Our inspectors walk long rounds in process plants to read dials, look for hot spots and check for gas.
We want a mobile inspection robot to take over these rounds: a wheeled base with a six-axis arm that aims a sensor head.

1. Volume: 120 robots a year. Works cost: aim for 45,000 euros each, with tooling that this volume can pay for.
2. Size: base with bumpers and handles within 700 × 700 mm, and at most 1,650 mm high when parked. It must turn on the spot in a 1 m aisle.
3. Mass: at most 360 kg, the limit of our goods lifts.
4. Arm: at least 800 mm from shoulder axis to wrist centre. Rated load 5 kg, sensor head included.
5. View: lens up to 1.6 m above the floor, returning to a saved view within ±0.1 mm.
6. Sensing: zoom picture, thermal picture, own light and gas detection, reported by radio.
7. Tools: the arm's end must take our tools with the ISO 9409-1-50-4-M6 pattern (four M6 on a 50 mm circle).
8. Duty: 8 hours at an average of 350 W on 48 V. It recharges unattended within 4 hours.
9. Floors: indoor and dry, uneven by up to 10 mm, with ramps of 1 in 20. Travel speed at least 0.8 m/s.
10. People share the aisles. The robot must stop within 600 mm from full speed, with an emergency stop no more than 600 mm in from any side. Safety functions to PL d of ISO 13849-1.
11. Environment: the arm works close to dusty, damp equipment and needs IP54. The base may be ventilated.
12. Service: a failed arm joint is exchanged on site, and saved views must then still be within 2 mm.

**Design reasoning**

**What the stretched arm asks of its joints**

1. The links are 425 and 395 mm, and the wrist adds 102, so the reach is 922 mm. With the wrist turned for the longest lever, the load's centre is about 1.01 m from the shoulder. The load asks 5 × 9.81 × 1.01 = 50 N m there, and the arm's own weight about 70 (estimate), so J2 needs about 120 N m.
2. With the load centred over the flange, its lever at J4 is √(102² + 157²) = 187 mm. The load asks 9.2 N m, and the wrist's own weight makes it about 10.5.

**Getting the lens to 1.6 m from a small base**

3. With the arm on the low chassis, at 283 mm, the lens would reach 283 + 152 + 820 + 156 = 1,411 mm, which is too low. I stand the arm on the electronics cabinet, with its foot at 750 mm. The lens then reaches 1,878 mm.
4. The arm's load must not pass through sheet metal. It goes from a steel riser into a 20 mm arm plate, four 40 mm square posts, a 20 mm floor and two 20 mm side walls. The 2 mm cabinet shell carries none of it.

**Two joint sizes, not one and not six**

5. Large modules throughout would add about 3 kg at each wrist joint. That is 9 × 9.81 × 0.85 = 75 N m more at J2, or 195 against the 140 that its gear bears on average. Small gears bear 14 N m on average and can't carry the shoulder. So J1 to J3 are large and J4 to J6 small. J3 is stronger than it needs to be, but six special joints would mean six sets of patterns and spares, which the cost aim rules out.
6. Each module has a frameless motor, a hollow 100:1 strain wave gear with a crossed roller bearing, and a spring-applied brake. The circular spline is the output, so the ratio is 101. The large motor gives 1.9 N m steadily, about 142 at the joint after losses. Its brake holds 2.3 × 101 = 232 N m.
7. A 19-bit absolute ring on the output resolves 2π × 922 / 2¹⁹ = 0.011 mm at full reach, with no gear error between ring and link.
8. Each large output sits in a socket with ten radial M5 screws and four Ø5 dowels on a 48.5 mm radius. At 157 N m peak, four dowels that share the load evenly carry 157 / (4 × 0.0485) = 810 N each, or 29 MPa over 5.5 mm of aluminium. The dowels fit one way only and the encoder is zeroed against them, so a new joint needs no mastering.

**Two routes for the cables**

9. The joint harness runs through the hollow joints, Ø6 as far as J3 and Ø4 from there to J6. The head's own Ø8 cable can't share the small joints' 8 mm bore with it, so it runs outside in a Ø28 conduit, fixed at both ends and in four holders. The price is joint range: J1, for example, keeps only −120° to +10° from the parked pose, and the chassis turns for the rest.

**Keeping two driven wheels on a bad floor**

10. Drive wheels near one end would swing the far corners through a circle of about 1.07 m. With the wheels at mid-length the body needs 0.78 m. Four swivel castors carry the corners.
11. Rigidly mounted wheels would hang free over a 10 mm hollow. Each Ø160 wheel therefore slides on two Ø20 rods, 15 mm down and 12 mm up. Two springs of 240 N and about 120 N of unsprung weight press it down with 600 N. At full droop about 430 N remains.
12. Two wheels at 23 N m give 2 × 23 / 0.08 = 575 N. The ramp needs 320 × 9.81 / 20 = 157 N plus rolling resistance.

**Stopping for people and for low objects**

13. Two laser scanners look out of the waist at opposite corners. Two depth cameras look down at what passes under the scanners' plane. Bumpers run round the base, but for a 100 mm gap at mid-length on each side. Both emergency stops are on the deck.
14. From 1 m/s, 0.25 s of reaction and 220 mm of braking would make 470 mm. That is 2.3 m/s², or 730 N from 1,200 N of wheel load, so it would need a friction of 0.6. Downhill it would need 0.74, and 0.51 even over the full 600 mm, too much to trust on dust, so full speed is held to 0.8 m/s; 600 mm then take only (320 × 0.8 + 157) / 1,200 = 0.34. Above 0.3 m/s the arm must be folded over the deck.

**Energy low down**

15. Eight hours at 350 W take 2,800 Wh. A 48 V, 72 Ah lithium iron phosphate pack holds 3,456 Wh. Its 34 kg lie between the side walls, where they steady the robot. Sprung contacts under the base charge it at 30 A.

**Making 120 a year**

- Joint housings (360 a year of each size) and elbows: sand-cast A356, machined at the mouths. Die-casting tools would not pay at this volume. Each machined face needs 2 mm of stock.
- Arm tubes, coupler, motor frames, end plates and tool flange: turned 6061, so that the seats are concentric.
- Frame: laser-cut S235 plate and sawn bar, welded. Covers: 1.5 to 3 mm sheet, laser-cut, and bent or rolled where needed.
- Head shell and lid: sawn from 6063 extrusions, since both have a constant section.
- Caps, cap rings and collars: moulded ABS, with draft. Plinth cover: vacuum-formed ABS.
- Edges: left square, the skirt's seams, the wheel carriers and the machined rims of elbow and large housings could cut a hand. Seams and carriers are chamfered by 0.3 mm, and a brush breaks the rims by as much after machining.
- Bought: gears, motors, brakes, encoders, bearings, wheel gearmotors, castors, scanners, cameras, battery and cabinet units.

**Order of assembly and service**

1. Weld the frame. Fit castors, wheel drives, scanners and bumpers.
2. Slide in tray and battery, then fit the chassis covers.
3. Bolt on the cabinet floor with its posts. Fit the units from above, then shell, door, arm plate and deck.
4. Fit riser, foot and plinth cover.
5. Build each joint on the bench. Screw J2 to J1 there, because the plinth blocks their lower screws later.
6. Add links and joints outward, plug in the harness and close the caps on a bead of butyl.
7. Fit head and conduit. The head's lid goes on before bezel and rear cover, as it would scrape off their butyl if it slid in between them. Set the joint limits, calibrate and test the stops.

For service, the door opens 137° and the battery pulls out 190 mm against two stop screws.

**Check against the brief**

1. Cost: not costed; parts and work have to be added up against the 45,000 euros before release. Two joint sizes, sand casting, laser-cut plate and extrusions serve it.
2. Size: met. The base is 572 × 604 mm over bumpers and door handle, and the parked robot is 1,461 mm high. The parked elbow and conduit overhang the rear bumper by about 100 mm, where no bumper protects them, so the scanners' stop field is set to reach 150 mm further there. Turning takes about 0.83 m with them.
3. Mass: met, 320 kg.
4. Reach: met, 922 mm. Rated load: met, with 120 of 140 N m at J2 and about 10.5 of 14 at J4 in the worst pose. Catalogues rate gears of these sizes at about 87 and 10 N m, but for 10,000 hours of steady turning at 2,000 rpm. At 120 N m J2's gear still lasts 10,000 × (87 / 120)³ = 3,800 such hours, and moves between views take only a small part of a round. After 5 s at rest the brakes relieve the motors.
5. Lens height: met, 1,878 mm. Return to a view: to be tested with the chassis at rest. After a drive the chassis won't stand within 0.1 mm of its old place, so how the arm finds the saved view again has to be worked out.
6. Sensing: all four kinds are fitted. Radio range is to be tested.
7. Tool pattern: met, with four M6 on a 50 mm circle, but the head is bolted to it, so a tool takes the head's place.
8. Running time: met with a new battery, with 19% of the charge left. Once aged below 2,800 / 3,456 = 81% of its capacity, the pack misses the eight hours, so a larger one, or the capacity at which it is exchanged, must be settled before release. The robot starts back to its dock at 20%, so the last six minutes of the eight hours are for the way home. Charging: about 2 h by calculation (2,800 / 1,440), to be tested.
9. Floors: the drive wheels follow 10 mm, but pushing two Ø75 castors over a sharp 10 mm edge takes about 900 N, more than the wheels' rated 575, and a friction of 900 / 1,200 = 0.75, so such edges are missed. Stronger wheel springs must take weight off the castors; how much has to be worked out, as these also steady the stretched arm. Ramps: met by calculation. Speed: met, 0.8 m/s.
10. Stopping distance: with a friction of 0.34, 200 + 250 = 450 mm on the level and 600 mm down the ramp by calculation, to be tested on dusty floors. Emergency stop: met, 526 mm in from the door handle on the farther side. PL d: to be assessed for scanners, bumpers, stop buttons, the speed limit and the check that the arm is folded; missed for low objects, since the depth cameras report only to the navigation computer. The scanners must sit low enough to see someone lying on the floor; past the wheels that may take four, which has to be worked out.
11. IP54: missed by head and joints until two cable seals are added, then to be tested. Left open, the head's 0.4 mm lid seam and the 0.3 mm gaps round lamp and thermal lens would miss it. The seam is 3 mm deep and takes 0.4 × 3 = 1.2 mm² of butyl; a 1.5 mm bead has 1.8. The same bead lies behind bezel and rear cover and under each cap's brim. Foam sleeves behind the window close the gaps round lamp and lens, squeezed from 16 to 12 mm and from 20 to 15 mm. The joints' turning gaps have seals of their own. Two ways in are still open: J1's 15 mm cable tube and the conduit lead from the ventilated cabinet into joints and head. Each needs a seal round its cable, which isn't in the model yet. Butyl stays soft, so lid and caps come off for service, and then get a new bead. Before the lid goes back, window, bezel and rear cover must be off too, as the window hides the bezel's screws; they then get new tape and new beads.
12. Joint exchange: dowel play and hole position at J2's output give about 0.04 / 48.5 × 922 = 0.8 mm. The new housing's machining errors come on top, so this is to be tested.

Other weak spots: only the controller's limits keep J1 from pulling the conduit tight, and they can't hold it while its brake is released by hand. Whether J1 needs a fixed stop is to be settled before release. The limits don't keep head, links and plinth apart, so the controller also checks every move against their envelopes.

The model that follows still lacks the lower scanners, the stronger wheel springs and the cable seals, and all three hold up its release.

design.py (build123d, millimetres) builds the pieces and their assembly, and ends with product, the parts list, where each made piece names the folder of its shop programs. Its other words: bodies: what moves as one, the first standing still; joins: how the copies of a body hold; joints: a tree, each at 0 in the pose drawn; stops: copies that meet at the end of a range; couples: gears, screws, belts and cables; rolls: how it runs on the floor; springs: their two ends; cables: drawn only; order: each copy with the way it comes from, and how far; show: about six seconds of the product at work; along: threaded on before the wire is fixed; yearly: how many are made in a year; spec: the ratings, loads, sizes and flows of such a product; drives: what moves each axis; tools: tool points with their payload; unit: two parts of one bought reducer or screw; tolerances: datums, sizes and fits that matter, by piece. Part 1 of 5:

FILE: design.py
"""Mobile inspection robot: a two-wheel chassis, a control cabinet, a six-axis arm and a sensor head."""

import math
from dataclasses import dataclass
from types import SimpleNamespace

from build123d import *


# ---------------------------------------------------------------- fits
SLIP = 0.04  # off the shaft, for spigots and bonded seats
TIGHT = 0.04  # on the shaft, for press fits
BEARING_FIT = 0.01  # tight on shafts and in the front bore, loose in the rear bore
DOWEL_TIGHT = 0.02  # off the reamed hole of an m6 dowel that only its grip keeps in
LEAD = 0.5  # lead-in chamfers
EDGE_BREAK = 0.3  # on the cut edges that a hand meets, where the piece is too large to tumble; a brush gives it to the machined rims of elbow and large housings
SEAM = 0.5  # gap between links that turn against each other
CAST_STOCK = 2  # on each machined face of a casting
PITCH = {2.5: 0.45, 3: 0.5, 4: 0.7, 5: 0.8, 6: 1, 8: 1.25, 10: 1.5, 12: 1.75, 22: 1.5, 25: 1.5}
CLEAR = {2.5: 2.9, 3: 3.4, 4: 4.5, 5: 5.5, 6: 6.6, 8: 9, 10: 11}
SINK = 2.24  # ISO 10642 head, in screw diameters
CLINCH_SHANK = 5.4  # of an M4 clinch nut

# ---------------------------------------------------------------- chassis
LENGTH, WIDTH, CORNER = 550, 580, 50  # plan of chassis and cabinet
SKIN = 2
BASE_Z, BASE_T = 60, 20
BASE_TOP = BASE_Z + BASE_T
BASE_INSET = 1
COVER_TOP, COVER_T = 283, 3
WALL_Y, WALL_T, WALL_X = 155, 20, 125  # inner face, thickness and half length of the side walls
WALL_OUT = WALL_Y + WALL_T
ARCH_X, ARCH_TOP = 54, 190  # opening for a wheel motor and its cable
CABLE_WAY, CABLE_Z = (250, 110, 56), 268  # height, length and width of the slot in a side wall, and where cables cross it
WELL_X, SPINE_Y = 88, 18  # wheel notch, and the strip between the two motors
BEAM_Z, BEAM_T, BEAM_X, BEAM_Y = 110, 20, 262, 250  # cross beams
BEAM_TOP = BEAM_Z + BEAM_T
SLEEPER_LENGTH = 240
CASTOR_AT, CASTOR_ROOM = (206, 220), 116
CASTOR_D, CASTOR_W, CASTOR_TRAIL = 75, 30, 22
PILLAR_AT = (245, 168)
WHEEL_D, WHEEL_W, WHEEL_Y = 160, 45, 210
AXLE_Z = WHEEL_D / 2
HUB_PCD, HUB_OUT, WEB_T = 36, 35, 12
GEAR_PILOT, GEAR_PCD, GEAR_BOSS = 64, 78, 96  # wheel gearmotor's flange
# Each drive wheel slides straight up and down on two rods, so that neither driving nor braking changes its load
CARRIER_Y, CARRIER_T, CARRIER_H = 185, 15, 40
DROOP, BUMP = 15, 12
ROD_D, ROD_X = 20, 110
GUIDE_W, GUIDE_L, GUIDE_H, GUIDE_FLANK, GUIDE_AXIS, GUIDE_HOLES = 54, 96, 41.6, 35, 21, (40, 70)  # ball bushing block SC20LUU
ROD_Y = CARRIER_Y + CARRIER_T + GUIDE_AXIS
CARRIER_X, CARRIER_Z = ROD_X + GUIDE_W / 2, BASE_TOP + DROOP
GUIDE_Z = CARRIER_Z + 1
SPRING_OD, SPRING_WIRE, SPRING_FITTED, SPRING_FREE, SPRING_COILS = 34, 3.5, 65, 107, 9.5  # 240 N each; the castors keep three fifths of the weight
SPRING_WASHER = (21, 37, 3)
SPRING_Z = GUIDE_Z + GUIDE_L + SPRING_WASHER[2]
LUG_Z, LUG_T, LUG_W, LUG_L = SPRING_Z + SPRING_FITTED, 12, 40, 65
GUARD_X, GUARD_T, GUARD_SCREW_X = 120, 3, 104
BUMPER_GAP, BUMPER_OUT, BUMPER_H = 100, 11, 32
BUMPER_SCREW_AT, BUMPER_BACK = (150, 120), 4  # along the sides and across the end; its steel back
HATCH_W, HATCH_H, HATCH_Z, HATCH_T, HATCH_SCREW_X = 46, 110, 169, 1.5, 15
COVER_SEAM = 0.5  # round the sheet covers, so that none binds on a welded frame
SCANNER_AT, SCANNER_TURN, SCANNER_W, SCANNER_H = (204, 209), 45, 80, 85
BRACKET_T, BRACKET_W, BRACKET_LAP = 6, 30, 55  # it is welded to a side wall, and the cover slides in under it
BRACKET_Z = COVER_TOP + 1
SCANNER_Z = BRACKET_Z + BRACKET_T
BATTERY = (440, 286, 125)
BATTERY_SOCKETS, BATTERY_SOCKET_H = dict(main=(-80, 0, 40, 36), charge=(50, -50, 24, 16), data=(-80, 45, 16, 16)), 14  # centre, length and width of each keyed socket
BATTERY_HANDLE = (38, 110, 12)  # reach, width and thickness of a handle
BATTERY_STOP_AT, BATTERY_STOP_D, BATTERY_DRAW = (-72, 215), 12, 190  # x and z of the stop screws, and how far the pack pulls out against them
BATTERY_SCREW_AT = (230, 100)
TRAY_X, TRAY_Y, TRAY_T, TRAY_H = 242, 150, 3, 40
WAIST_SCREW_Z = 335
WAIST_LEAD_AT = (130, 312)  # where a scanner's lead passes a waist panel
SERVICE_PITCH = 70  # between charging socket, isolator and brake release in the rear of the waist
CONTACT_X, CONTACT_SCREW_Y = 190, 55
DIODE_X = 45  # the charge diode, on the inside of the left side wall
LEAD_WAY_AT, LEAD_WAY_D = (252, 138), 20  # where the charging lead passes a cross beam

# ---------------------------------------------------------------- cabinet
FLOOR_Z, FLOOR_T, FLOOR_LIP = 385, 20, 10
FLOOR_TOP = FLOOR_Z + FLOOR_T
FLOOR_BOLT_X, FLOOR_HOLE = 95, 70
# A depth camera hangs under each end of the floor, beside the corner that has no scanner, and looks down at what passes under the scanners' plane
DEPTH_AT, DEPTH_PITCH, DEPTH_LEAD_AT = (250, -130), 40, (242, -204)  # the bracket's bend, how far the camera looks down, and where its lead passes the floor
DEPTH_CAMERA, DEPTH_SEAT, DEPTH_HOLES = (25, 90, 25), 17, 45  # its size, its middle along the bracket's leg, and between its two screws
DEPTH_BRACKET, DEPTH_SCREW_AT = (120, 20, 30), (12, 53)  # width, flange and leg, and the screws in the flange
SHELL_FIT, SHELL_LEAD = 0.5, 1  # floor and arm plate, which carry the hinges, centre the shell within this; their lead-in
DECK_TOP, DECK_T, DECK_CHAMFER = 707, 12, 11
DECK_Z = DECK_TOP - DECK_T
PLATE_T = 20  # arm plate under the deck
PLATE_WINDOWS_X, PLATE_WINDOWS_Y = ((-208, 20), (70, 208)), (135, 258)
PLATE_Z = DECK_Z - PLATE_T
POST, POST_AT = 40, (231, 240)
DOOR_W, DOOR_Z, DOOR_TOP, DOOR_GAP, DOOR_FLANGE = 396, 414, 672, 3, 22
HINGE_AT, HINGE_D, HINGE_L = (-DOOR_W / 2 + 20, -WIDTH / 2 + 9), 6, 12  # the door's edge swings 2.1 clear of the shell
DOOR_SWING = 137
BUFFER_D, BUFFER_BORE, BUFFER_L, BUFFER_SQUEEZE = 18, 7.7, 22, 1  # the rubber sleeve stretched over the door's stop pin
DOOR_STOP_AT, DOOR_STOP_D = (130, -WIDTH / 2 + DOOR_FLANGE + BUFFER_D / 2 - BUFFER_SQUEEZE), 8
VENT_W, VENT_H, VENT_PITCH, VENT_SLOT = 336, 204, 11, 2.5
VENT_BRIDGE = 3  # holds the long webs between the slots flat under the laser
LATCH_X, LATCH_Z, LATCH_DEPTH = 160, 535, 13
LATCH_RAMP = (5, 2.4)  # width and rise of the lead-in on each edge of the cam's tongue
LATCH_HOLE, LATCH_FLATS = 22.5, 20.1  # the standard double-D cut-out of a quarter-turn latch
LAMP_Z, LAMP_HOLE = 654, 8
FAN_X, FAN_Z, FAN_W, FAN_T, FAN_HOLES, FINGER_GUARD_T = 90, 580, 92, 25, 82.5, 2
STOP_PLACES, PANEL_HOLE = ((-10, 235), (175, 223)), 22.5  # on the deck, within 600 of both ends and both sides
PANEL_KEY = (3.2, 24.1)  # width of the notch in a 22 mm cut-out of IEC 60947-5-1, and the size across hole and notch
STOP_PANEL, STOP_POCKET_D = 5, 50  # under each stop button a pocket thins the deck to a panel that the button can clamp
OUTLET_AT, BEACON_AT = (-170, -223), (195, -223)
FITTING_THREAD = 25  # of the conduit's two fittings
DISPLAY_LEAD_AT, DISPLAY_LEAD_D = (150, 0), 24
ANTENNA_AT, ANTENNA_D, ANTENNA_H = (80, 60), 50, 14  # under the plastic plinth cover, outside the steel cabinet
DECK_SCREW_AT = (120, 105)
PLINTH_TOP, PLINTH_WALL, PLINTH_SHEET = 820, 2.6, 4
PLINTH_X, PLINTH_Y, PLINTH_CORNER = (-146, 250), 146, 45
PLINTH_TOP_X, PLINTH_TOP_Y, PLINTH_TOP_CORNER = (-124, 82), 136, 32
PLINTH_TOE, PLINTH_BRIM, PLINTH_EDGE = 14, 17, 6
PLINTH_SCREWS = ((-150, 133), (-12, 155), (254, 133))
DISPLAY = (130, 200, 6)  # on the slope of the plinth, mostly
# Units on the cabinet's floor: length, width, height, and the centre of each copy; the charge diode hangs in the waist instead
UNITS = {
    "Arm controller": (180, 245, 90, (-150, 10)),
    "Navigation computer": (150, 170, 70, (145, -50)),
    "Wheel driver": (150, 70, 45, (145, 100)),
    "Converter": (90, 50, 100, (-150, 215)),
    "Contactor": (50, 50, 70, (90, -215), (170, -215)),
    "Fuse block": (76, 50, 45, (12, -215)),
    "Shunt regulator": (76, 50, 80, (40, 215)),
    "Safety controller": (90, 50, 110, (150, 215)),
    "Router": (110, 50, 35, (5, -110)),
    "Inrush limiter": (60, 50, 50, (5, 110)),
    "Charge diode": (70, 50, 40),
}
UNIT_TAB, UNIT_TAB_T = 12, 3

# ---------------------------------------------------------------- arm
ARM_X, MOUNT_Z = -38, 750
SHOULDER_H, UPPER_ARM, FOREARM = 152, 425, 395
FOOT_D, FOOT_PCD, FOOT_T, FOOT_BORE = 149, 132, 12, 104  # under the plinth cover
RISER_D, RISER_BORE, RISER_PILOT = 148, 90, 4
TUBE_D, TUBE_WALL = 90, 8
FORE_D, FORE_WALL, FORE_SEAT, FORE_LAP = 80, 4, 73, 22
FORE_BORE = 59  # of the two spigots in the forearm tube
ELBOW_NECK, ELBOW_INNER, ELBOW_WALL = 21, 16, 5
COLLAR_D, COLLAR_SKIRT, COLLAR_CONE, COLLAR_WALL = 121, 11, 16, 2.2
COLLAR_DRAFT = 3  # of the two walls of its hollow, on which the mould's halves shut
CLAMPS_UPPER, CLAMPS_FORE = (141, 283), (120, 275)  # along each link
CONDUIT_D, CLAMP_STANDOFF = 28, 52
CLAMP_TURN_UPPER, CLAMP_TURN_FORE = -24, -20
STRAP_W, STRAP_T, STRAP_TAIL, STRAP_TURN = 20, 1.5, 70, -40
TOOL_L, TOOL_RIM, TOOL_RECESS, TOOL_PCD, TOOL_STEP = 46, 63, 31.5, 50, 6  # ISO 9409-1-50-4-M6
TOOL_ROOM, TOOL_BOARD_Z, TOOL_BOARD_D, TOOL_BOARD_PCD, TOOL_PORT_Z = 58, 30, 55, 46, 23
LIGHT_Z, LIGHT_W, LIGHT_DEPTH = 11, 3.15, 2
TOOL_PLUGS = dict(harness=(0, 0), socket=(0, 13), light=(0, -14), left=(-20, 0), right=(20, 0))  # on the tool board
BOARD_T = 1.6
TOOL_LEAD_D = 3
END_PLATE_T, END_PLATE_LIP = 4, 1.5
WAVES, WAVE_ROOM = 3, 2  # of the wave spring behind the rear bearing, and its room; the widths of the bearings and the turned lengths make it 1.85 to 2.39


def joint_sizes(**sizes):
    """The sizes of one joint module, with the height of each layer along its axis; z = 0 is the side branch."""
    s = SimpleNamespace(**sizes)
    s.r = s.od / 2
    s.spigot = s.socket_depth - SEAM
    s.z_front = -s.mouth - s.spigot
    s.z_spline = -s.mouth + 1
    s.z_race = s.z_spline + s.spline_t
    s.z_brim = s.z_race + s.race_t
    s.z_frame = s.z_brim + s.brim_t
    s.z_seat = s.z_frame + s.plate_t
    s.z_wall = s.z_frame + 3
    s.z_clip = s.z_wall - 3.5
    s.z_bearing = s.z_clip - s.bearing[2]
    s.z_seal = s.z_bearing - 6
    s.z_stator = s.z_wall + 1 + s.winding
    s.z_spigot = s.z_stator + s.stack + s.winding + 1
    s.z_end = s.z_spigot + 3
    s.z_brake = s.z_end + END_PLATE_T
    s.z_spring = s.z_brake - END_PLATE_LIP - WAVE_ROOM
    s.z_rear = s.z_spring - s.bearing[2]
    s.z_motor_ring = s.z_brake + s.brake_t + 1
    s.z_output_ring = s.z_motor_ring + s.ring_t + 2
    s.z_board = s.z_brake + s.pillar
    s.z_tube = s.z_front + s.recess[1]
    s.hub = s.bearing[0] - 1
    s.z_tube_bearing = s.z_motor_ring + s.ring_t - s.tube_bearing[2]
    s.z_shaft_end = s.z_tube_bearing - 1.5
    s.shaft_end = s.hub - 0.5
    s.pilot = s.race_d + 2
    s.radial_n = len(s.radial_turns)
    s.x_radial = s.branch - s.radial_at
    s.r_radial = round(s.waist / 2 + (s.r - s.waist / 2) * s.x_radial / s.branch - 0.4, 1)
    return s


# Everything inside the housings follows size 25 and size 14 strain-wave joints
# clip: the snap ring's groove diameter and width, its thickness and its radial width
# wave: the wave spring's radial width, its free height, its force in N as fitted, and the thickness of its two turns; over the room's tolerance it gives 136 to 169 N, and 45 to 59 in the small joint
# sensor_turn: from the motor's lead round to the thermistor's
# plugs: a side-entry socket with its plug in: length behind and ahead of the pins, width, height, and the latch above that
# pegs: the largest holes of such a socket: diameter, how far ahead of the pins, and their places across
LARGE = joint_sizes(
    name="Large", od=116, mouth=61, top=64, branch=77, waist=102, blend=8, wall=5,
    socket=88, socket_depth=14, radial=5, radial_turns=[30 * k for k in range(12) if k % 6], radial_at=6.5, radial_l=20, recess=(60, 8), rim_t=6, seal=(3.15, 2.2),
    gear_od=110, gear_pcd=102, gear_screw=4, gear_n=12, gear_l=35, spline_od=85, spline_pcd=77, spline_start=15, spline_l=25, sunk=(8, 7),
    cup=62, race_d=88, spline_t=10, race_t=19, brim_t=3, plate_t=6, ledge_t=12, sleeve=94, boss=46,
    stator=82, stack=26, winding=5, rotor=(36, 50), bearing=(25, 37, 7), bearing_name="6805", seal_od=35, shaft_bore=21, clip=(38.2, 1.6, 1.5, 2.3), wave=(3.3, 4.6, 160, 0.8),
    brake=70, brake_t=17, brake_pcd=76, small_screw=3, brake_l=8, disc_hub=9, lead_r=36, lead_d=4, sensor_turn=14,
    ring_d=44, ring_bore=28, ring_t=3, tube=(20, 15), tube_bearing=(17, 23, 4), tube_bearing_name="6703",
    pillar=30, pillar_pcd=88, board=(96, 34), notch=28, harness_plug=41, motor_plug=42, opening=98, cap_pcd=107, cap_d=95, cap_brim=1.4, harness=6,
    plugs=dict(harness=(2.6, 18, 21.65, 7.4, 3.2), motor=(1.5, 22, 11.5, 5.2, 0), brake=(1.4, 8.3, 5.9, 4.8, 0), thermistor=(2.7, 5, 5.8, 4.3, 0)),
    pegs=dict(harness=(3, 5.82, (-5.35, 5.35)), motor=(1.9, 0, (-3.5, 0, 3.5))),
)
SMALL = joint_sizes(
    name="Small", od=80, mouth=54, top=42, branch=48, waist=68, blend=5, wall=4,
    socket=64, socket_depth=9, radial=3, radial_turns=[45 * k + 22.5 for k in range(8)], radial_at=4.5, radial_l=12, recess=(34, 4), rim_t=5, seal=(2, 1.3),
    gear_od=70, gear_pcd=64, gear_screw=3, gear_n=8, gear_l=25, spline_od=50, spline_pcd=44, spline_start=0, spline_l=16, sunk=(6, 4.5),
    cup=35, race_d=54, spline_t=7, race_t=13, brim_t=2.5, plate_t=4, ledge_t=9, sleeve=58, boss=32,
    stator=50, stack=13, winding=4, rotor=(22, 29), bearing=(17, 26, 5), bearing_name="6803", seal_od=24, shaft_bore=13, clip=(26.8, 1.3, 1.2, 1.75), wave=(2, 4.2, 55, 0.5),
    brake=36, brake_t=13, brake_pcd=42, small_screw=2.5, brake_l=6, disc_hub=7, lead_r=21.5, lead_d=2.5, sensor_turn=20,
    ring_d=28, ring_bore=19, ring_t=3, tube=(12, 8), tube_bearing=(10, 15, 4), tube_bearing_name="6700",
    pillar=25, pillar_pcd=54, board=(62, 13), notch=18, harness_plug=26.5, motor_plug=27, opening=64, cap_pcd=72, cap_d=64, cap_brim=1, harness=4,
    plugs=dict(harness=(2.6, 18, 12.65, 7.4, 3.2), motor=(1, 16.6, 12.65, 4.4, 3.2), brake=(1.4, 8.3, 5.9, 4.8, 0), thermistor=(2.7, 5, 5.8, 4.3, 0)),
    pegs=dict(harness=(3, 5.82, (0,)), motor=(3, 4.32, (0,))),
)
RATIO = 100
ENCODER_HEAD, ENCODER_TURN = (8, 4), 17
SENSOR_LEAD_D, SENSOR_HOLE = 1.5, 4  # of the thermistor in the motor's winding
ZERO_MARK = (2.5, 0.5, 2.5)  # the dimple at a housing's mouth: diameter, depth, and distance from the seam
CAP_RING_T, CAP_LIP, CAP_SCREW = 4, 1.5, 2.5
GATE_ROOM = 0.6  # round a cap's brim, under its ring, for what is left of the gate
DOWEL_D, DOWEL_L = 3, 8
KEY_L, KEY_OUT, KEY_AT = 6, 1.5, 3  # the dowel that clocks a spigot in its socket: length, how far it stands out, and how far from the shoulder
KEY_SLOT = KEY_AT + DOWEL_D / 2 + 0.5
# Ten radial screws grip a large output in its socket with 270 N m, and still with 165 at the loosest fit. Four axial dowels carry the torque too, with 810 N each
# and 30 MPa on the aluminium at the peak of 157 N m; they fit one way only, and each set of holes is reamed in the set-up that centres it
DRIVE_DOWEL_D, DRIVE_DOWEL_L, DRIVE_DOWEL_R, DRIVE_DOWEL_TURNS = 5, 12, 48.5, (45, 165, -165, -45)
DRIVE_DOWEL_PLAY, DRIVE_DOWEL_POSITION = 0.03, 0.02  # they are tight in the socket and slip into the output; the zone in which each hole lies
PILOT_L = 1  # of the motor frame in the flexspline's brim
ELBOW_OUT = LARGE.r + ELBOW_INNER  # from the elbow axis to the forearm tube
ELBOW_ACROSS = ELBOW_NECK + ELBOW_INNER + FORE_D / 2
FORE_TUBE = FOREARM - ELBOW_OUT - SMALL.branch
UPPER_TUBE = UPPER_ARM - 2 * LARGE.branch
FOOT_H = SHOULDER_H - LARGE.mouth

# ---------------------------------------------------------------- sensor head
HEAD_L, HEAD_W, HEAD_H, HEAD_R, HEAD_FRONT = 190, 135, 114, 22, -60
HEAD_WALL, HEAD_FLOOR, HEAD_SEAM, HEAD_GAP = 3, 5, 83, 0.4
BEZEL_T, BACK_T = 8, 4
HEAD_X = (HEAD_FRONT + BEZEL_T, HEAD_FRONT + HEAD_L - BACK_T)
LID_SCREW_X, LID_SCREW_Z, LID_LIP = (-27, 106), 76, 5
RIB_Y, RIB_Z, RIB_T = 57, (30, 58), 7
WINDOW_RIM, WINDOW_T, APERTURE = 5.5, 3, (104, 82, 8)
SHELF_X, SHELF_Y, SHELF_T, SHELF_LIFT = (-45, 118), 50, 2, 12
SHELF_TOP = HEAD_FLOOR + SHELF_LIFT + SHELF_T
SHELF_POST_X, SHELF_POST_Y = (40, 110), 43
HEAD_DOWEL_L = 20  # the shelf stops it before it can leave the tool flange
# Sensors on the shelf: length, width, height, centre, lens diameter and height
SENSORS = {
    "Zoom camera": (90, 48, 60, (0, 0), 42, 56),
    "Thermal camera": (60, 26, 42, (-12, -38), 20, 47),
    "Lamp": (50, 26, 42, (-20, 38), 22, 47),
    "Head computer": (44, 70, 30, (80, 0), 0, 0),
}
LENS_GAP, PORT_D = 1.5, 38  # behind the window, and the clear glass in it for the zoom camera
HOOD_D, HOOD_FREE = 48, 16  # the foam sleeve between that camera and the window
LENS_SEAL_D, THERMAL_SEAL_FREE, LAMP_SEAL_FREE = 26, 20, 16  # the sleeves that close the gaps round thermal lens and lamp
INLET_AT, SNIFFER_AT = (-34, 42), (28, 76)  # y and z on the rear cover

# ---------------------------------------------------------------- pose
SLEW, UPPER_RISE, FORE_RISE, WRIST_RISE, HEAD_TURN = 3.5, 36.7, 166.7, 180, 6
X, Y, Z = Vector(1, 0, 0), Vector(0, 1, 0), Vector(0, 0, 1)
SIDE = (-Y).rotate(Axis.Z, SLEW)


def heading(rise):
    """A direction in the arm's plane."""
    return X.rotate(Axis.Z, SLEW) * math.cos(math.radians(rise)) + Z * math.sin(math.radians(rise))


def frame(origin, x_dir, z_dir):
    return Plane(origin=origin, x_dir=x_dir, z_dir=z_dir).location


UPPER, FORE, WRIST, FLANGE = heading(UPPER_RISE), heading(FORE_RISE), heading(WRIST_RISE), heading(WRIST_RISE - 90)
P1 = Vector(ARM_X, 0, MOUNT_Z + SHOULDER_H)
P2 = P1 + SIDE * (LARGE.branch + LARGE.mouth)
P3 = P2 + UPPER * UPPER_ARM
P4 = P3 - SIDE * (LARGE.mouth + ELBOW_ACROSS) + FORE * FOREARM
P5 = P4 + SIDE * (SMALL.mouth + SMALL.branch)
P6 = P5 + WRIST * (SMALL.mouth + SMALL.branch)
LOOK = (-WRIST).rotate(Axis((0, 0, 0), FLANGE), HEAD_TURN)
# Housings: z runs to the cap, x along the side branch. Outputs: dowels clock them, so that their x is that of the socket that they carry.
# Each joint's absolute encoder is zeroed on the bench by those dowels, with x in line with the side branch, so a changed joint needs no new mastering
HOUSINGS = [frame(P1, SIDE, Z), frame(P2, UPPER, SIDE), frame(P3, -UPPER, SIDE), frame(P4, -FORE, -SIDE), frame(P5, -SIDE, -WRIST), frame(P6, -WRIST, -FLANGE)]
OUTPUTS = [frame(P1, X, Z), frame(P2, Z, SIDE), frame(P3, FORE, SIDE), frame(P4, -WRIST, -SIDE), frame(P5, -FLANGE, -WRIST), frame(P6, LOOK, -FLANGE)]
LARGE_AT, SMALL_AT, LARGE_OUT, SMALL_OUT = HOUSINGS[:3], HOUSINGS[3:], OUTPUTS[:3], OUTPUTS[3:]
FOOT_AT = Pos(ARM_X, 0, MOUNT_Z)
UPPER_AT = frame(P2 + UPPER * LARGE.branch, SIDE, UPPER)
ELBOW_AT = frame(P3 - SIDE * LARGE.mouth, FORE, -SIDE)
FORE_AT = frame(P4 - FORE * (FOREARM - ELBOW_OUT), SIDE, FORE)
TOOL_AT = frame(P6 + FLANGE * SMALL.mouth, LOOK, FLANGE)
HEAD_AT = TOOL_AT * Pos(0, 0, TOOL_L)
HERE, FLIP, HALF_TURN = Location(), Rot(180, 0, 0), Rot(0, 0, 180)
BRANCH = frame((0, 0, 0), Z, X)
ON_END = (Align.CENTER, Align.CENTER, Align.MIN)
HANGING = (Align.CENTER, Align.CENTER, Align.MAX)


# ================================================================ holes and other features
@dataclass
class Holes:
    """A pattern of like holes. Each place lies at a mouth, with z out of the metal."""

    places: list
    d: float
    depth: float
    kind: str = "drill"  # drill, tap or ream
    blind: bool = False
    sink: float = 0  # diameter of a countersink
    counterbore: tuple = ()  # diameter and depth
    fine: float = 0  # pitch of a fine thread

    @property
    def pitch(self):
        return self.fine or PITCH[self.d]

    @property
    def pilot(self):
        return round(self.d - self.pitch, 2 if self.d < 3 else 1) if self.kind == "tap" else round(self.d - (0.2 if self.d < 13 else 0.5), 1) if self.kind == "ream" else self.d

    @property
    def drilled(self):
        return self.depth + self.blind * (round(3 * self.pitch, 1) if self.kind == "tap" else 1 if self.kind == "ream" else 0)


def drill(*patterns):
    for h in patterns:
        with Locations(*h.places):
            Cylinder(h.d / 2, h.depth, align=HANGING, mode=Mode.SUBTRACT)
            if h.drilled > h.depth:
                Cylinder(h.pilot / 2, h.drilled, align=HANGING, mode=Mode.SUBTRACT)
            if h.counterbore:
                Cylinder(h.counterbore[0] / 2, h.counterbore[1], align=HANGING, mode=Mode.SUBTRACT)
        if h.sink:
            with Locations(*[p * Pos(0, 0, 1) for p in h.places]):
                Cone(0.5, h.sink / 2 + 1, h.sink / 2 + 0.5, align=HANGING, mode=Mode.SUBTRACT)


def countersunk(places, screw, depth):
    return Holes(places, CLEAR[screw], depth, sink=round(SINK * screw, 2))


def bolt_circle(pcd, count, z, start=0, down=False):
    return [Rot(0, 0, start + 360 * k / count) * Pos(pcd / 2, 0, z) * (FLIP if down else HERE) for k in range(count)]


def spokes(r, z, count=6, start=30):
    return [Rot(0, 0, start + 360 * k / count) * Pos(r, 0, z) * Rot(0, 90, 0) for k in range(count)]


def socket_spokes(s, r, z):
    """The radial screws of a socket; they pass between the screws of the output flange."""
    return [p for turn in s.radial_turns for p in spokes(r, z, 1, turn)]


def drive_dowel_holes(face, blind=True):
    """In the mouth of a large socket, or through the rim of the output that it carries; half of each dowel lies in either."""
    d = DRIVE_DOWEL_D - DOWEL_TIGHT if blind else DRIVE_DOWEL_D + DRIVE_DOWEL_PLAY
    return Holes([face * Rot(0, 0, turn) * Pos(DRIVE_DOWEL_R, 0) for turn in DRIVE_DOWEL_TURNS], d, DRIVE_DOWEL_L / 2, "ream", blind=blind)


def key_holes(s, *heights, turn=0):
    """For the dowel in a spigot."""
    return Holes([p for z in heights for p in spokes(s.socket / 2, z, 1, turn)], DOWEL_D, KEY_L - KEY_OUT, "ream", blind=True)


def key_slot(s):
    """For that dowel, in the mouth of the socket."""
    with BuildSketch(mode=Mode.PRIVATE) as outline:
        with Locations((s.socket / 2 + KEY_OUT - 5, 0)):
            SlotCenterToCenter(10, DOWEL_D + SLIP)
    return outline.face()


def spline_circle(s, z, down=False):
    return bolt_circle(s.spline_pcd, s.gear_n, z, s.spline_start, down)


def corners(at, z=0, down=False):
    return [Pos(i * at[0], j * at[1], z) * (FLIP if down else HERE) for i in (-1, 1) for j in (-1, 1)]


def facing(point, way):
    return Plane(origin=point, z_dir=way).location


def section(points):
    """Half the section of a round piece, from its (radius, height) corners."""
    return Plane.XZ * Face(Wire.make_polygon(points))


def rounded_section(points):
    """The same, with a fillet at each corner that has one as its third number."""
    with BuildSketch(mode=Mode.PRIVATE) as outline:
        Polygon(*[p[:2] for p in points], align=None)
        for r, z, radius in (p for p in points if len(p) > 2):
            fillet(outline.vertices().sort_by_distance((r, z))[0], radius)
    return Plane.XZ * outline.face()


def sleeve(inner, outer, z0, z1):
    return [(inner / 2, z0), (outer / 2, z0), (outer / 2, z1), (inner / 2, z1)]


def chamfered(points):
    """A turned outline with a chamfer at each corner that has one as its third number."""
    out = []
    for k, (r, z, *size) in enumerate(points):
        near = (points[k - 1], points[(k + 1) % len(points)])
        out += [tuple(Vector(r, z) + (Vector(*n[:2]) - Vector(r, z)).normalized() * size[0])[:2] for n in near] if size else [(r, z)]
    return out


def plan(inset=0):
    """The rounded outline of chassis and cabinet."""
    with BuildSketch(mode=Mode.PRIVATE) as outline:
        RectangleRounded(LENGTH - 2 * inset, WIDTH - 2 * inset, CORNER - inset)
    return outline.sketch


# ================================================================ joint module: made pieces
def housing_outside(s, stock=0):
    """Barrel and side branch, blended."""
    with BuildPart() as body:
        Cylinder(s.r, 3 * s.od)
        with Locations(BRANCH):
            reach = s.branch + stock
            Cone(s.waist / 2, s.waist / 2 + (s.r - s.waist / 2) * reach / s.branch, reach, align=ON_END, rotation=(0, 0, 180))
        fillet([e for e in body.edges() if e.geom_type == GeomType.BSPLINE], s.blend)
        split(bisect_by=Plane.XY.offset(s.top + stock), keep=Keep.BOTTOM)
        split(bisect_by=Plane.XY.offset(-s.mouth + SEAM - stock), keep=Keep.TOP)
    return body.part


def housing_room(s, prints=5):
    """The cored hollow: barrel and branch, less the ledge that carries the drive."""
    inner, mouth, rim = s.r - s.wall, min(s.r - s.wall, s.gear_od / 2 - CAST_STOCK), s.opening / 2 - CAST_STOCK
    neck, lip = s.socket / 2 - CAST_STOCK, s.branch - s.socket_depth - 3
    with BuildPart() as room:
        revolve(section([(0, -s.mouth - prints), (mouth, -s.mouth - prints), (mouth, s.z_seat), (inner, s.z_seat + 3), (inner, s.top - 11 - inner + rim),
                         (rim, s.top - 11), (rim, s.top + prints), (0, s.top + prints)]), Axis.Z)
        root, flare = s.waist / 2 - s.wall - 1, s.waist / 2 - s.wall - 1 + (s.r - s.waist / 2) * (lip - 4) / s.branch
        revolve(BRANCH * section([(0, 0), (root, 0), (flare, lip - 4), (neck, lip), (neck, s.branch + prints), (0, s.branch + prints)]), Axis.X)
        revolve(section(sleeve(s.sleeve + 1 - 2 * CAST_STOCK, s.gear_od + 3, s.z_seat - CAST_STOCK, s.z_seat + s.ledge_t)), Axis.Z, mode=Mode.SUBTRACT)
    return room.part


def housing_holes(s):
    return dict(
        gear=Holes(bolt_circle(s.gear_pcd, s.gear_n, s.z_seat, 180 / s.gear_n, down=True), s.gear_screw, s.ledge_t, "tap"),
        dowel=Holes(bolt_circle(s.gear_pcd, 1, s.z_seat, 180, down=True), DOWEL_D, DOWEL_L - s.plate_t / 2, "ream", blind=True),
        cap=Holes(bolt_circle(s.cap_pcd, 4, s.top, 45), CAP_SCREW, 7, "tap", blind=True),
        radial=countersunk([BRANCH * p for p in socket_spokes(s, s.r_radial, s.x_radial)], s.radial, s.r_radial - s.socket / 2 + 1),
        mark=Holes(spokes(s.r, -s.mouth + SEAM + ZERO_MARK[2], 1, 180), *ZERO_MARK[:2], blind=True),
        **({"drive": drive_dowel_holes(BRANCH * Pos(0, 0, s.branch))} if s is LARGE else {}),
    )


def make_housing(s):
    with BuildPart() as housing:
        add(housing_outside(s))
        add(housing_room(s), mode=Mode.SUBTRACT)
        end, seat, ledge, floor = -s.mouth + SEAM, s.gear_od / 2, s.sleeve / 2 + 0.5, s.branch - s.socket_depth
        revolve(section([(0, end), (seat + LEAD, end), (seat, end + LEAD), (seat, s.z_seat), (ledge, s.z_seat), (ledge, s.z_seat + s.ledge_t + 1), (0, s.z_seat + s.ledge_t + 1)]), Axis.Z, mode=Mode.SUBTRACT)
        revolve(section([(0, s.top - 14), (s.opening / 2, s.top - 14), (s.opening / 2, s.top - LEAD), (s.opening / 2 + LEAD, s.top), (0, s.top)]), Axis.Z, mode=Mode.SUBTRACT)
        revolve(BRANCH * section([(0, floor), (s.socket / 2, floor), (s.socket / 2, s.branch - LEAD), (s.socket / 2 + LEAD, s.branch), (0, s.branch)]), Axis.X, mode=Mode.SUBTRACT)
        extrude(BRANCH * Pos(0, 0, s.branch) * key_slot(s), -KEY_SLOT, mode=Mode.SUBTRACT)
        drill(*housing_holes(s).values())
    return housing.part


def output_flange_outline(s):
    spigot, rim, bore, back = (s.socket - SLIP) / 2, s.gear_od / 2 - 0.3, s.tube_bearing[0] / 2, -s.mouth + s.rim_t
    return chamfered([(bore, s.z_tube), (s.recess[0] / 2, s.z_tube), (s.recess[0] / 2, s.z_front, LEAD), (spigot, s.z_front, LEAD), (spigot, -s.mouth), (rim, -s.mouth),
                      (rim, back, LEAD), (s.spline_od / 2, back, LEAD), (s.spline_od / 2, s.z_spline), (bore, s.z_spline, 0.3)])


def seal_groove(s):
    """Root diameter and the two flanks of the groove in the output flange."""
    z0 = -s.mouth + (s.rim_t - s.seal[0]) / 2
    return s.gear_od - 2 * s.seal[1], z0, z0 + s.seal[0]


def output_flange_holes(s):
    return dict(
        spline=Holes(spline_circle(s, s.z_front, down=True), CLEAR[s.gear_screw], s.z_spline - s.z_front, counterbore=s.sunk),
        radial=Holes(socket_spokes(s, s.socket / 2, -s.mouth - s.radial_at), s.radial, s.socket_depth / 2 + 3.5, "tap", blind=True),
        dowel=drive_dowel_holes(Pos(0, 0, -s.mouth) * FLIP, blind=False) if s is LARGE else key_holes(s, -s.mouth - KEY_AT),
    )


def make_output_flange(s):
    with BuildPart() as flange:
        revolve(section(output_flange_outline(s)), Axis.Z)
        root, z0, z1 = seal_groove(s)
        revolve(section(sleeve(root, s.gear_od, z0, z1)), Axis.Z, mode=Mode.SUBTRACT)
        drill(*output_flange_holes(s).values())
    return flange.part


def cable_tube_outline(s):
    """Bonded into the output flange up to a shoulder; the far end runs in a bearing and carries the output's encoder ring."""
    outer, bore, top = s.tube[0] / 2, s.tube[1] / 2, s.z_output_ring + s.ring_t
    foot, seat = (s.tube_bearing[0] - SLIP) / 2, (s.tube_bearing[0] + BEARING_FIT) / 2
    return chamfered([(bore, s.z_tube), (foot, s.z_tube, 0.3), (foot, s.z_spline), (outer, s.z_spline), (outer, s.z_tube_bearing, round(outer - seat - 0.7, 1)),
                      (seat, s.z_tube_bearing), (seat, top, 0.3), (bore, top)])


def make_cable_tube(s):
    with BuildPart() as tube:
        revolve(section(cable_tube_outline(s)), Axis.Z)
    return tube.part


def motor_frame_outline(s):
    """A pilot centres the frame, and with it the wave generator, in the reducer itself."""
    flange, seat, shoulder, step = s.gear_od / 2 - 0.05, (s.bearing[1] - BEARING_FIT) / 2, s.bearing[1] / 2 - 1.75, s.stator / 2 - 1.5
    pilot, nose = (s.pilot + BEARING_FIT) / 2, s.z_frame - PILOT_L
    return chamfered([(s.seal_od / 2, s.z_seal, LEAD), (s.boss / 2, s.z_seal, LEAD), (s.boss / 2, nose), (pilot, nose, 0.3), (pilot, s.z_frame), (flange, s.z_frame, LEAD), (flange, s.z_seat, LEAD),
                      (s.sleeve / 2, s.z_seat), (s.sleeve / 2, s.z_end, 0.3), (s.stator / 2, s.z_end, 0.3), (s.stator / 2, s.z_stator), (step, s.z_stator), (step, s.z_wall), (seat, s.z_wall, LEAD),
                      (seat, s.z_bearing), (shoulder, s.z_bearing), (shoulder, s.z_seal + 4), (s.seal_od / 2, s.z_seal + 4)])


def clip_groove(s):
    """Root diameter and the two flanks of the groove behind the front bearing."""
    return s.clip[0], s.z_clip, s.z_clip + s.clip[1]


def motor_frame_holes(s):
    return dict(
        gear=Holes(bolt_circle(s.gear_pcd, s.gear_n, s.z_seat, 180 / s.gear_n), CLEAR[s.gear_screw], s.plate_t),
        dowel=Holes(bolt_circle(s.gear_pcd, 1, s.z_seat, 180), DOWEL_D + 0.1, s.plate_t),
        pillar=Holes(bolt_circle(s.pillar_pcd, 4, s.z_end, 45), s.small_screw, 7, "tap", blind=True),
    )


def make_motor_frame(s):
    with BuildPart() as carrier:
        revolve(section(motor_frame_outline(s)), Axis.Z)
        revolve(section(sleeve(s.bearing[0], *clip_groove(s))), Axis.Z, mode=Mode.SUBTRACT)
        drill(*motor_frame_holes(s).values())
    return carrier.part


def ground_seats(s):
    """Where the shaft is ground: the seal's track with the front bearing's seat, and the rear bearing's seat."""
    return [(s.z_race + 3, s.z_clip), (s.z_rear, s.z_brake - 1)]


def motor_shaft_outline(s, stock=0):
    bore, hub, seat, rotor = s.shaft_bore / 2, (s.hub + TIGHT) / 2, (s.bearing[0] + BEARING_FIT) / 2 + stock, (s.rotor[0] - SLIP) / 2
    shoulder, collar, end = s.bearing[0] / 2 + 1.25, s.rotor[0] / 2 + 2, (s.shaft_end + TIGHT) / 2
    z0, rotor_end, disc_end = s.z_spline + 1, s.z_stator + s.stack + 1, s.z_brake + s.disc_hub
    front, rear = ground_seats(s)
    return chamfered([(bore, z0), (hub, z0, 0.3), (hub, s.z_race + 2), (seat, front[0]), (seat, front[1]), (shoulder, front[1]), (shoulder, s.z_wall + 2),
                      (collar, s.z_wall + 2), (collar, s.z_stator - 1), (rotor, s.z_stator - 1), (rotor, rotor_end, LEAD), (shoulder, rotor_end), (shoulder, rear[0]),
                      (seat, rear[0]), (seat, rear[1]), (hub, s.z_brake), (hub, disc_end), (end, disc_end + 0.4), (end, s.z_shaft_end, 0.3), (bore, s.z_shaft_end)])


def knurled_seats(s):
    """Where the shaft is knurled, under the brake disc and under the wave generator."""
    return [(s.z_brake + 1, s.z_brake + s.disc_hub - 1), (s.z_spline + 2, s.z_race + 1)]


def make_motor_shaft(s):
    with BuildPart() as shaft:
        revolve(section(motor_shaft_outline(s)), Axis.Z)
    return shaft.part


def encoder_hub_outline(s):
    """Pressed on the shaft's end. It carries the motor's encoder ring, and the sealed bearing that centres the cable tube and keeps the grease in."""
    lip, seat, ring, body = s.shaft_bore / 2 + 0.25, (s.tube_bearing[1] + BEARING_FIT) / 2, (s.ring_bore - SLIP) / 2, s.ring_bore / 2 + 1
    z0, floor, top = s.z_brake + s.disc_hub + 0.5, s.z_tube_bearing - 0.5, s.z_motor_ring + s.ring_t
    return chamfered([(s.shaft_end / 2, z0, 0.3), (body, z0, 0.3), (body, s.z_motor_ring), (ring, s.z_motor_ring), (ring, top, 0.3), (seat, top, 0.3), (seat, floor),
                      (lip, floor), (lip, s.z_shaft_end), (s.shaft_end / 2, s.z_shaft_end)])


def make_encoder_hub(s):
    with BuildPart() as hub:
        revolve(section(encoder_hub_outline(s)), Axis.Z)
    return hub.part


def end_plate_outline(s):
    """The rear bearing slides in a boss inside the winding, so that no stack of tolerances can jam the rotor."""
    seat, boss, spigot = (s.bearing[1] + BEARING_FIT) / 2, s.rotor[1] / 2 + 0.5, (s.stator - SLIP) / 2
    lip, floor = s.bearing[1] / 2 - s.wave[0] + 0.25, s.z_spring + WAVE_ROOM
    return chamfered([(seat, s.z_rear, LEAD), (boss, s.z_rear, 0.3), (boss, s.z_spigot), (spigot, s.z_spigot, LEAD), (spigot, s.z_end), (s.sleeve / 2, s.z_end), (s.sleeve / 2, s.z_brake, 0.3),
                      (lip, s.z_brake), (lip, floor), (seat, floor)])


def end_plate_holes(s):
    through = s.z_brake - s.z_spigot
    return dict(
        pillar=Holes(bolt_circle(s.pillar_pcd, 4, s.z_brake, 45), CLEAR[s.small_screw], END_PLATE_T),
        brake=Holes(bolt_circle(s.brake_pcd, 3, s.z_brake, 60), s.small_screw, through, "tap"),
        lead=Holes(bolt_circle(2 * s.lead_r, 1, s.z_brake), lead_hole(s), through),
        sensor=Holes(bolt_circle(2 * s.lead_r, 1, s.z_brake, s.sensor_turn), SENSOR_HOLE, through),
    )


def make_end_plate(s):
    with BuildPart() as plate:
        revolve(section(end_plate_outline(s)), Axis.Z)
        drill(*end_plate_holes(s).values())
    return plate.part


def board_place(s):
    """The board lies with its chips toward the motor, so that all its sockets are under the cap."""
    return Pos(0, 0, s.z_board + BOARD_T) * FLIP


def board_mounts(s):
    return bolt_circle(s.pillar_pcd, 4, BOARD_T, 45)


def plug_sites(s):
    """The side-entry sockets of a drive board: x and y of the pins, and the way that the mouth faces."""
    r = s.board[0] / 2
    return dict(tube=(-s.harness_plug, 0, 0), branch=(0, s.harness_plug, -90), motor=(0, -s.motor_plug, 90), brake=(round(r / 3), round(0.4 * r), 0),
                thermistor=(round(0.54 * r), -round(0.36 * r), 0))


def plug_place(s, name):
    x, y, turn = plug_sites(s)[name]
    return board_place(s) * Pos(x, y) * Rot(0, 0, turn) * FLIP


def encoder_sites(s):
    """The two read heads on a drive board: the first for the processor that drives the motor, the second for the one that watches it."""
    return [Rot(0, 0, turn) * Pos(0, s.ring_d / 2 + 2.5) for turn in (-ENCODER_TURN, ENCODER_TURN)]


def peg_holes(s, name, kind):
    (x, y, turn), (d, ahead, across) = plug_sites(s)[name], s.pegs[kind]
    return Holes([Pos(x, y, BOARD_T) * Rot(0, 0, turn) * Pos(ahead, offset) for offset in across], d, BOARD_T)


def make_drive_board(s, pegs=True):
    with BuildPart() as board:
        with BuildSketch():
            Circle(s.board[0] / 2)
            Circle(s.board[1] / 2, mode=Mode.SUBTRACT)
            with Locations((s.board[0] / 2, 0)):  # the harness and the leads of motor, thermistor and brake come up through this notch
                Circle(s.notch / 2, mode=Mode.SUBTRACT)
        extrude(amount=BOARD_T)
        drill(Holes(board_mounts(s), s.small_screw + 0.2, BOARD_T))
        if pegs:
            drill(peg_holes(s, "tube", "harness"), peg_holes(s, "branch", "harness"), peg_holes(s, "motor", "motor"))
    return board.part


def cap_outline(s):
    """A flat lid with a brim under the ring and a spigot in the housing; all walls have draft."""
    r, brim, spigot = s.cap_d / 2 - 0.2, s.opening / 2 + s.cap_brim, s.opening / 2 - 0.2
    return [(0, CAP_RING_T - 0.3), (r - 0.3, CAP_RING_T - 0.3), (r, CAP_LIP), (brim - 0.1, CAP_LIP), (brim, 0), (spigot, 0), (spigot - 0.2, -3), (spigot - 1.8, -3), (r - 2.4, CAP_LIP), (0, CAP_LIP)]


def make_cap(s):
    with BuildPart() as cap:
        revolve(section(cap_outline(s)), Axis.Z)
    return cap.part


def cap_ring_outline(s):
    r, rebate = s.cap_d / 2, s.opening / 2 + s.cap_brim + GATE_ROOM
    return [(rebate + 0.05, 0), (s.r, 0), (s.r - 0.1, CAP_RING_T - 1.2), (s.r - 1.2, CAP_RING_T), (r + 0.3, CAP_RING_T), (r, CAP_LIP), (rebate, CAP_LIP)]


def cap_screw_seats(s):
    return bolt_circle(s.cap_pcd, 4, CAP_RING_T - 1.4, 45)


def make_cap_ring(s):
    with BuildPart() as ring:
        revolve(section(cap_ring_outline(s)), Axis.Z)
        for place in cap_screw_seats(s):
            revolve(place * section([(0, -CAP_RING_T), (1.4, -CAP_RING_T), (1.5, 0), (2.55, 0), (2.7, 2), (0, 2)]), Axis(place.position, Z), mode=Mode.SUBTRACT)
    return ring.part


# ================================================================ joint module: bought pieces
def make_flexspline(s):
    with BuildPart() as hat:
        cup, rim, diaphragm = s.cup / 2, s.gear_od / 2 - SLIP, s.z_brim + 1
        revolve(section([(cup, s.z_spline + 0.5), (cup + 0.6, s.z_spline + 0.5), (cup + 0.6, s.z_brim), (rim, s.z_brim), (rim, s.z_frame),
                         (s.pilot / 2, s.z_frame), (s.pilot / 2, diaphragm), (cup, diaphragm)]), Axis.Z)
        drill(Holes(bolt_circle(s.gear_pcd, s.gear_n, s.z_frame, 180 / s.gear_n), CLEAR[s.gear_screw], s.brim_t))
    return hat.part


def make_circular_spline(s):
    with BuildPart() as ring:
        revolve(section(chamfered([(s.cup / 2 + 0.7, s.z_spline), ((s.spline_od - SLIP) / 2, s.z_spline, LEAD), ((s.spline_od - SLIP) / 2, s.z_race), (s.cup / 2 + 0.7, s.z_race)])), Axis.Z)
        drill(Holes(spline_circle(s, s.z_race), CLEAR[s.gear_screw], s.spline_t))
    return ring.part


def make_wave_generator(s):
    with BuildPart() as cam:
        z0, z1, race = s.z_spline + 1, s.z_race + 2, s.cup / 2 - 0.05
        revolve(section([(s.hub / 2, z0), (race, z0), (race, s.z_race - 0.5), (s.hub / 2 + 3, s.z_race - 0.5), (s.hub / 2 + 3, z1), (s.hub / 2, z1)]), Axis.Z)
    return cam.part


def roller_track(s, gap):
    """The V of the crossed rollers, between the two rings of the output bearing."""
    r, mid = s.race_d / 2 + gap, (s.z_race + s.z_brim + 1) / 2
    return [(r, mid - 1.5), (r + 1.5, mid), (r, mid + 1.5)]


def inner_race_holes(s):
    return Holes(spline_circle(s, s.z_race, down=True), s.gear_screw, 2.5 * s.gear_screw, "tap")


def make_inner_race(s):
    with BuildPart() as race:
        bore = s.cup / 2 + 1.2
        revolve(section([(bore, s.z_race), (s.race_d / 2, s.z_race), *roller_track(s, 0), (s.race_d / 2, s.z_brim - 0.5), (bore, s.z_brim - 0.5)]), Axis.Z)
        drill(inner_race_holes(s))
    return race.part


def gear_screw_seats(s):
    return bolt_circle(s.gear_pcd, s.gear_n, s.z_race + 2, 180 / s.gear_n, down=True)


def make_outer_race(s):
    with BuildPart() as race:
        bore, outer = s.race_d / 2 + 0.05, (s.gear_od - SLIP) / 2
        revolve(section([(outer, s.z_race + 2), (bore, s.z_race + 2), *roller_track(s, 0.05), (bore, s.z_brim), (outer, s.z_brim)]), Axis.Z)
        drill(Holes(gear_screw_seats(s), CLEAR[s.gear_screw], s.race_t))
    return race.part


def make_stator(s):
    with BuildPart() as stator:
        bore = s.rotor[1] + 1
        revolve(section(chamfered([(bore / 2, s.z_stator), ((s.stator - SLIP) / 2, s.z_stator, LEAD), ((s.stator - SLIP) / 2, s.z_stator + s.stack), (bore / 2, s.z_stator + s.stack)])), Axis.Z)
        revolve(section(sleeve(bore + 2, s.stator - 4.5, s.z_stator - s.winding + 0.5, s.z_stator + s.stack + s.winding - 0.5)), Axis.Z)
    return stator.part


def make_rotor(s):
    with BuildPart() as rotor:
        revolve(section(chamfered([(s.rotor[0] / 2, s.z_stator - 1, LEAD), (s.rotor[1] / 2, s.z_stator - 1), (s.rotor[1] / 2, s.z_stator + s.stack + 1), (s.rotor[0] / 2, s.z_stator + s.stack + 1)])), Axis.Z)
    return rotor.part

def make_bearing_ring(size, outer):
    bore, outside, width = size
    r, face = (bore + 0.32 * (outside - bore)) / 2 + 0.05 * outer, (outside if outer else bore) / 2
    balls = [(r, width / 2 - 0.5), (r + 0.5, width / 2), (r, width / 2 + 0.5)]
    with BuildPart() as ring:
        revolve(section(chamfered([(face, 0, 0.3), (r, 0), *balls, (r, width), (face, width, 0.3)])), Axis.Z)
    return ring.part


def bearing_seats(s):
    return [Pos(0, 0, s.z_bearing), Pos(0, 0, s.z_rear)]


def make_snap_ring(s):
    """It holds the front bearing against the wave generator's pull."""
    root, _, thickness, width = s.clip
    with BuildPart() as ring:
        revolve(section(sleeve(root - 2 * width, root, s.z_clip, s.z_clip + thickness)), Axis.Z, 335)
    return ring.part


def make_wave_spring(s):
    """It presses the rear bearing's outer ring toward the front bearing, harder than the wave generator pulls at peak torque."""
    width, thickness = s.wave[0], s.wave[3]
    r, rise = (s.bearing[1] - 0.5 - width) / 2, (WAVE_ROOM - thickness) / 2 + 0.1  # as fitted, a tenth into each face
    with BuildPart() as wave:
        for phase in range(0, 361, 30):
            with BuildSketch(Plane.XZ.rotated((0, 0, phase / WAVES))):
                with Locations((r, s.z_spring + WAVE_ROOM / 2 + rise * math.sin(math.radians(phase)))):
                    Rectangle(width, thickness)
        loft()
    with BuildPart() as spring:
        with PolarLocations(0, WAVES):  # the two nested turns are drawn as one closed strip
            add(wave.part)
    return spring.part


def make_shaft_seal(s):
    with BuildPart() as seal:
        r, lip, z = s.seal_od / 2, s.bearing[0] / 2, s.z_seal
        revolve(section([(r - 1, z), (r, z), (r, z + 3.7), (r - 0.3, z + 4), (lip + 0.8, z + 4), (lip, z + 1.2), (lip + 0.8, z + 0.8), (lip + 1.6, z + 3), (r - 1, z + 3)]), Axis.Z)
    return seal.part


def make_joint_seal(s):
    with BuildPart() as seal:
        root, z0, z1 = seal_groove(s)
        with BuildSketch(Plane.XZ):
            with Locations(((root + s.gear_od) / 4, (z0 + z1) / 2)):
                Circle(s.seal[1] / 2 + 0.15)
        revolve(axis=Axis.Z)
    return seal.part


def brake_screw_seats(s):
    return bolt_circle(s.brake_pcd, 3, s.z_brake + 2.5, 60)


def make_brake(s):
    with BuildPart() as brake:
        r, bore, z = s.brake / 2, s.hub / 2 + 3.5, s.z_brake
        revolve(section([(bore, z), (r, z), (r, z + s.brake_t), (bore, z + s.brake_t), (bore, z + 5.1), (r - 3, z + 5.1), (r - 3, z + 2.4), (bore, z + 2.4)]), Axis.Z)
        with BuildSketch(Plane.XY.offset(z)):
            with PolarLocations(s.brake_pcd / 2 - 1, 3, 60):
                SlotCenterToCenter(2, 2 * s.small_screw + 1)
            Circle(r - 1, mode=Mode.SUBTRACT)
        extrude(amount=2.5)
        drill(Holes(brake_screw_seats(s), CLEAR[s.small_screw], 2.5))
        if s is LARGE:  # the motor's leads pass a flat on its case
            split(bisect_by=Plane.YZ.offset(s.lead_r - lead_hole(s) / 2 - 1.25), keep=Keep.BOTTOM)
    return brake.part


def make_brake_disc(s):
    # The lining floats on its splined hub; the two are drawn as one
    with BuildPart() as disc:
        hub, z = s.hub / 2 + 3, s.z_brake
        revolve(section([(s.hub / 2, z), (hub, z), (hub, z + 2.5), (s.brake / 2 - 4, z + 2.5), (s.brake / 2 - 4, z + 5), (hub, z + 5), (hub, z + s.disc_hub), (s.hub / 2, z + s.disc_hub)]), Axis.Z)
    return disc.part


def make_motor_ring(s):
    with BuildPart() as ring:
        revolve(section(sleeve(s.ring_bore, s.ring_d, s.z_motor_ring, s.z_motor_ring + s.ring_t)), Axis.Z)
    return ring.part


def make_output_ring(s):
    """Pressed on the cable tube until its hub meets the bearing; it pulls off for service."""
    with BuildPart() as ring:
        bore, hub, z0, z1 = (s.tube_bearing[0] - TIGHT / 2) / 2, s.tube_bearing[0] / 2 + 0.7, s.z_motor_ring + s.ring_t, s.z_output_ring
        revolve(section([(bore, z0), (hub, z0), (hub, z1), (s.ring_d / 2, z1), (s.ring_d / 2, z1 + s.ring_t), (bore, z1 + s.ring_t)]), Axis.Z)
    return ring.part


def make_encoder_head(s):
    with BuildPart() as head:
        with Locations((0, 0, BOARD_T)):
            Box(*ENCODER_HEAD, s.z_board - s.z_motor_ring, align=ON_END)
    return head.part


def make_plug(s, kind):
    """A socket with its plug in, drawn as one; the wires leave along +x."""
    behind, ahead, width, height, latch = s.plugs[kind]
    lying = (Align.MIN, Align.CENTER, Align.MIN)
    with BuildPart() as plug:
        with Locations((-behind, 0, 0)):
            Box(behind + 0.6 * ahead, width, height, align=lying)
        Box(ahead, 0.8 * width, height, align=lying)
        if latch:
            with Locations((0.4 * ahead, 0, height)):
                Box(0.6 * ahead, 4, latch, align=lying)
    return plug.part


def lead_hole(s):
    return s.lead_d + 2.5


def make_grommet(hole, length=5):
    """A flanged rubber sleeve, a little larger than its hole."""
    with BuildPart() as grommet:
        r = hole / 2
        revolve(section(chamfered([(r - 1, -length), (r + 0.02, -length, 0.3), (r + 0.02, 0), (r + 0.8, 0), (r + 0.8, 1), (r - 1, 1, 0.3)])), Axis.Z)
    return grommet.part


def tube_ends(s):
    return [Pos(0, 0, s.z_tube) * FLIP, Pos(0, 0, s.z_output_ring + s.ring_t)]


def spacer_threads(d, length, stud):
    return [dict(male=True, d=d, pitch=PITCH[d], **{"from": [0, 0, 0], "to": [0, 0, -stud]}), *threads(Holes([Pos(0, 0, length)], d, 2.5 * d, "tap"))]


def make_spacer(d, length, stud):
    """A hexagon spacer with a stud below and a thread in its top."""
    # Each stud has the length that its place needs, where catalogues give one length for each thread
    with BuildPart() as spacer:
        with BuildSketch():
            RegularPolygon({2.5: 4, 3: 5.5, 4: 7, 6: 10}[d] / 2, 6, major_radius=False, rotation=30)
        extrude(amount=length)
        Cylinder(d / 2, stud, align=HANGING)
        drill(Holes([Pos(0, 0, length)], d, 2.5 * d, "tap"))
    return spacer.part


# ================================================================ arm: foot, links and tool flange
def socket_screws(s, z):
    """Radial screws through a plain round socket wall."""
    return countersunk(socket_spokes(s, s.r - 0.4, z), s.radial, s.r - s.socket / 2 + 0.6)


def foot_outline(stock=0):
    s = LARGE
    floor, socket = FOOT_H - s.socket_depth, s.socket / 2 - stock
    return chamfered([(FOOT_BORE / 2, 0, LEAD), (FOOT_D / 2, 0, LEAD), (FOOT_D / 2, FOOT_T, 1), (s.r, FOOT_T), (s.r, FOOT_H, 0.3), (socket, FOOT_H, LEAD + stock), (socket, floor),
                      (s.socket / 2 - 2, floor), (s.socket / 2 - 2, floor - 4), (FOOT_BORE / 2, floor - 14)])


def foot_holes():
    return dict(
        bolt=Holes(bolt_circle(FOOT_PCD, 4, FOOT_T, 45), CLEAR[8], FOOT_T),
        dowel=Holes(bolt_circle(FOOT_PCD, 1, FOOT_T), 6.1, FOOT_T),
        radial=socket_screws(LARGE, FOOT_H - LARGE.radial_at),
        drive=drive_dowel_holes(Pos(0, 0, FOOT_H)),
    )


def make_foot():
    with BuildPart() as foot:
        revolve(section(foot_outline()), Axis.Z)
        drill(*foot_holes().values())
    return foot.part


def upper_tube_outline():
    bore, spigot, lap = TUBE_D / 2 - TUBE_WALL, (LARGE.socket - SLIP) / 2, LARGE.spigot
    return chamfered([(bore, -lap), (spigot, -lap, LEAD), (spigot, 0), (TUBE_D / 2, 0), (TUBE_D / 2, UPPER_TUBE), (spigot, UPPER_TUBE), (spigot, UPPER_TUBE + lap, LEAD), (bore, UPPER_TUBE + lap)])


def upper_tube_holes():
    s = LARGE
    return dict(
        radial=Holes(socket_spokes(s, s.socket / 2, -s.radial_at) + socket_spokes(s, s.socket / 2, UPPER_TUBE + s.radial_at), s.radial, TUBE_WALL, "tap"),
        key=key_holes(s, -KEY_AT, UPPER_TUBE + KEY_AT),
    )


def make_upper_tube():
    with BuildPart() as tube:
        revolve(section(upper_tube_outline()), Axis.Z)
        drill(*upper_tube_holes().values())
    return tube.part


def collar_outline():
    """A cone on the tube, with a skirt over the screws of the housing."""
    r, bore, w = COLLAR_D / 2, TUBE_D / 2 + 0.1, COLLAR_WALL
    skirt, root, peak, lean = r - w - 0.1, bore + w - 0.1, COLLAR_CONE - w, math.tan(math.radians(COLLAR_DRAFT))
    return [(skirt + lean * (COLLAR_SKIRT + 1), -COLLAR_SKIRT), (r, -COLLAR_SKIRT), (r - 0.25, 2, 1.5 * w), (bore + w + 0.8, COLLAR_CONE), (bore + 0.15, COLLAR_CONE), (bore, 0),
            (root - lean * peak, 0), (root, peak, w / 3), (skirt, 1, w / 2)]


def make_collar_half():
    with BuildPart() as collar:
        revolve(rounded_section(collar_outline()), Axis.Z)
        split(bisect_by=Plane(origin=(0.05, 0, -COLLAR_SKIRT), z_dir=(1, 0, -0.01)), keep=Keep.TOP)  # the joint faces have draft
    return collar.part


ELBOW_END = frame((ELBOW_OUT, 0, ELBOW_ACROSS), Z, X)


def elbow_bend(wall=0):
    """Round sections, fanned about the inside of the bend, that narrow from the joint to the forearm."""
    rounds = []
    for k in range(5):
        turn = 90 * k / 4
        d = (LARGE.od + FORE_D) / 2 + (LARGE.od - FORE_D) / 2 * math.cos(math.radians(2 * turn))
        rounds.append(Pos(ELBOW_OUT, 0, ELBOW_NECK) * Rot(0, turn, 0) * Pos(-ELBOW_INNER - d / 2, 0, 0) * Face(Wire.make_circle(d / 2 - wall)))
    return rounds


def elbow_outside(stock=0):
    with BuildPart() as body:
        loft(elbow_bend())
        with Locations((0, 0, -stock)):
            Cylinder(LARGE.r, ELBOW_NECK + stock, align=ON_END)
    return body.part


def elbow_room(prints=5):
    s = LARGE
    neck, bore = s.socket / 2 - CAST_STOCK, FORE_BORE / 2
    with BuildPart() as room:
        loft(elbow_bend(ELBOW_WALL))
        split(bisect_by=Plane.YZ.offset(ELBOW_OUT - 4), keep=Keep.BOTTOM)
        fillet(room.faces().filter_by(GeomType.PLANE).edges(), 3)
        with Locations((0, 0, -prints)):
            Cylinder(neck, ELBOW_NECK + prints, align=ON_END)
        with Locations(ELBOW_END * Pos(0, 0, -4)):
            Cylinder(bore, FORE_LAP + prints + 4, align=ON_END)
    return room.part
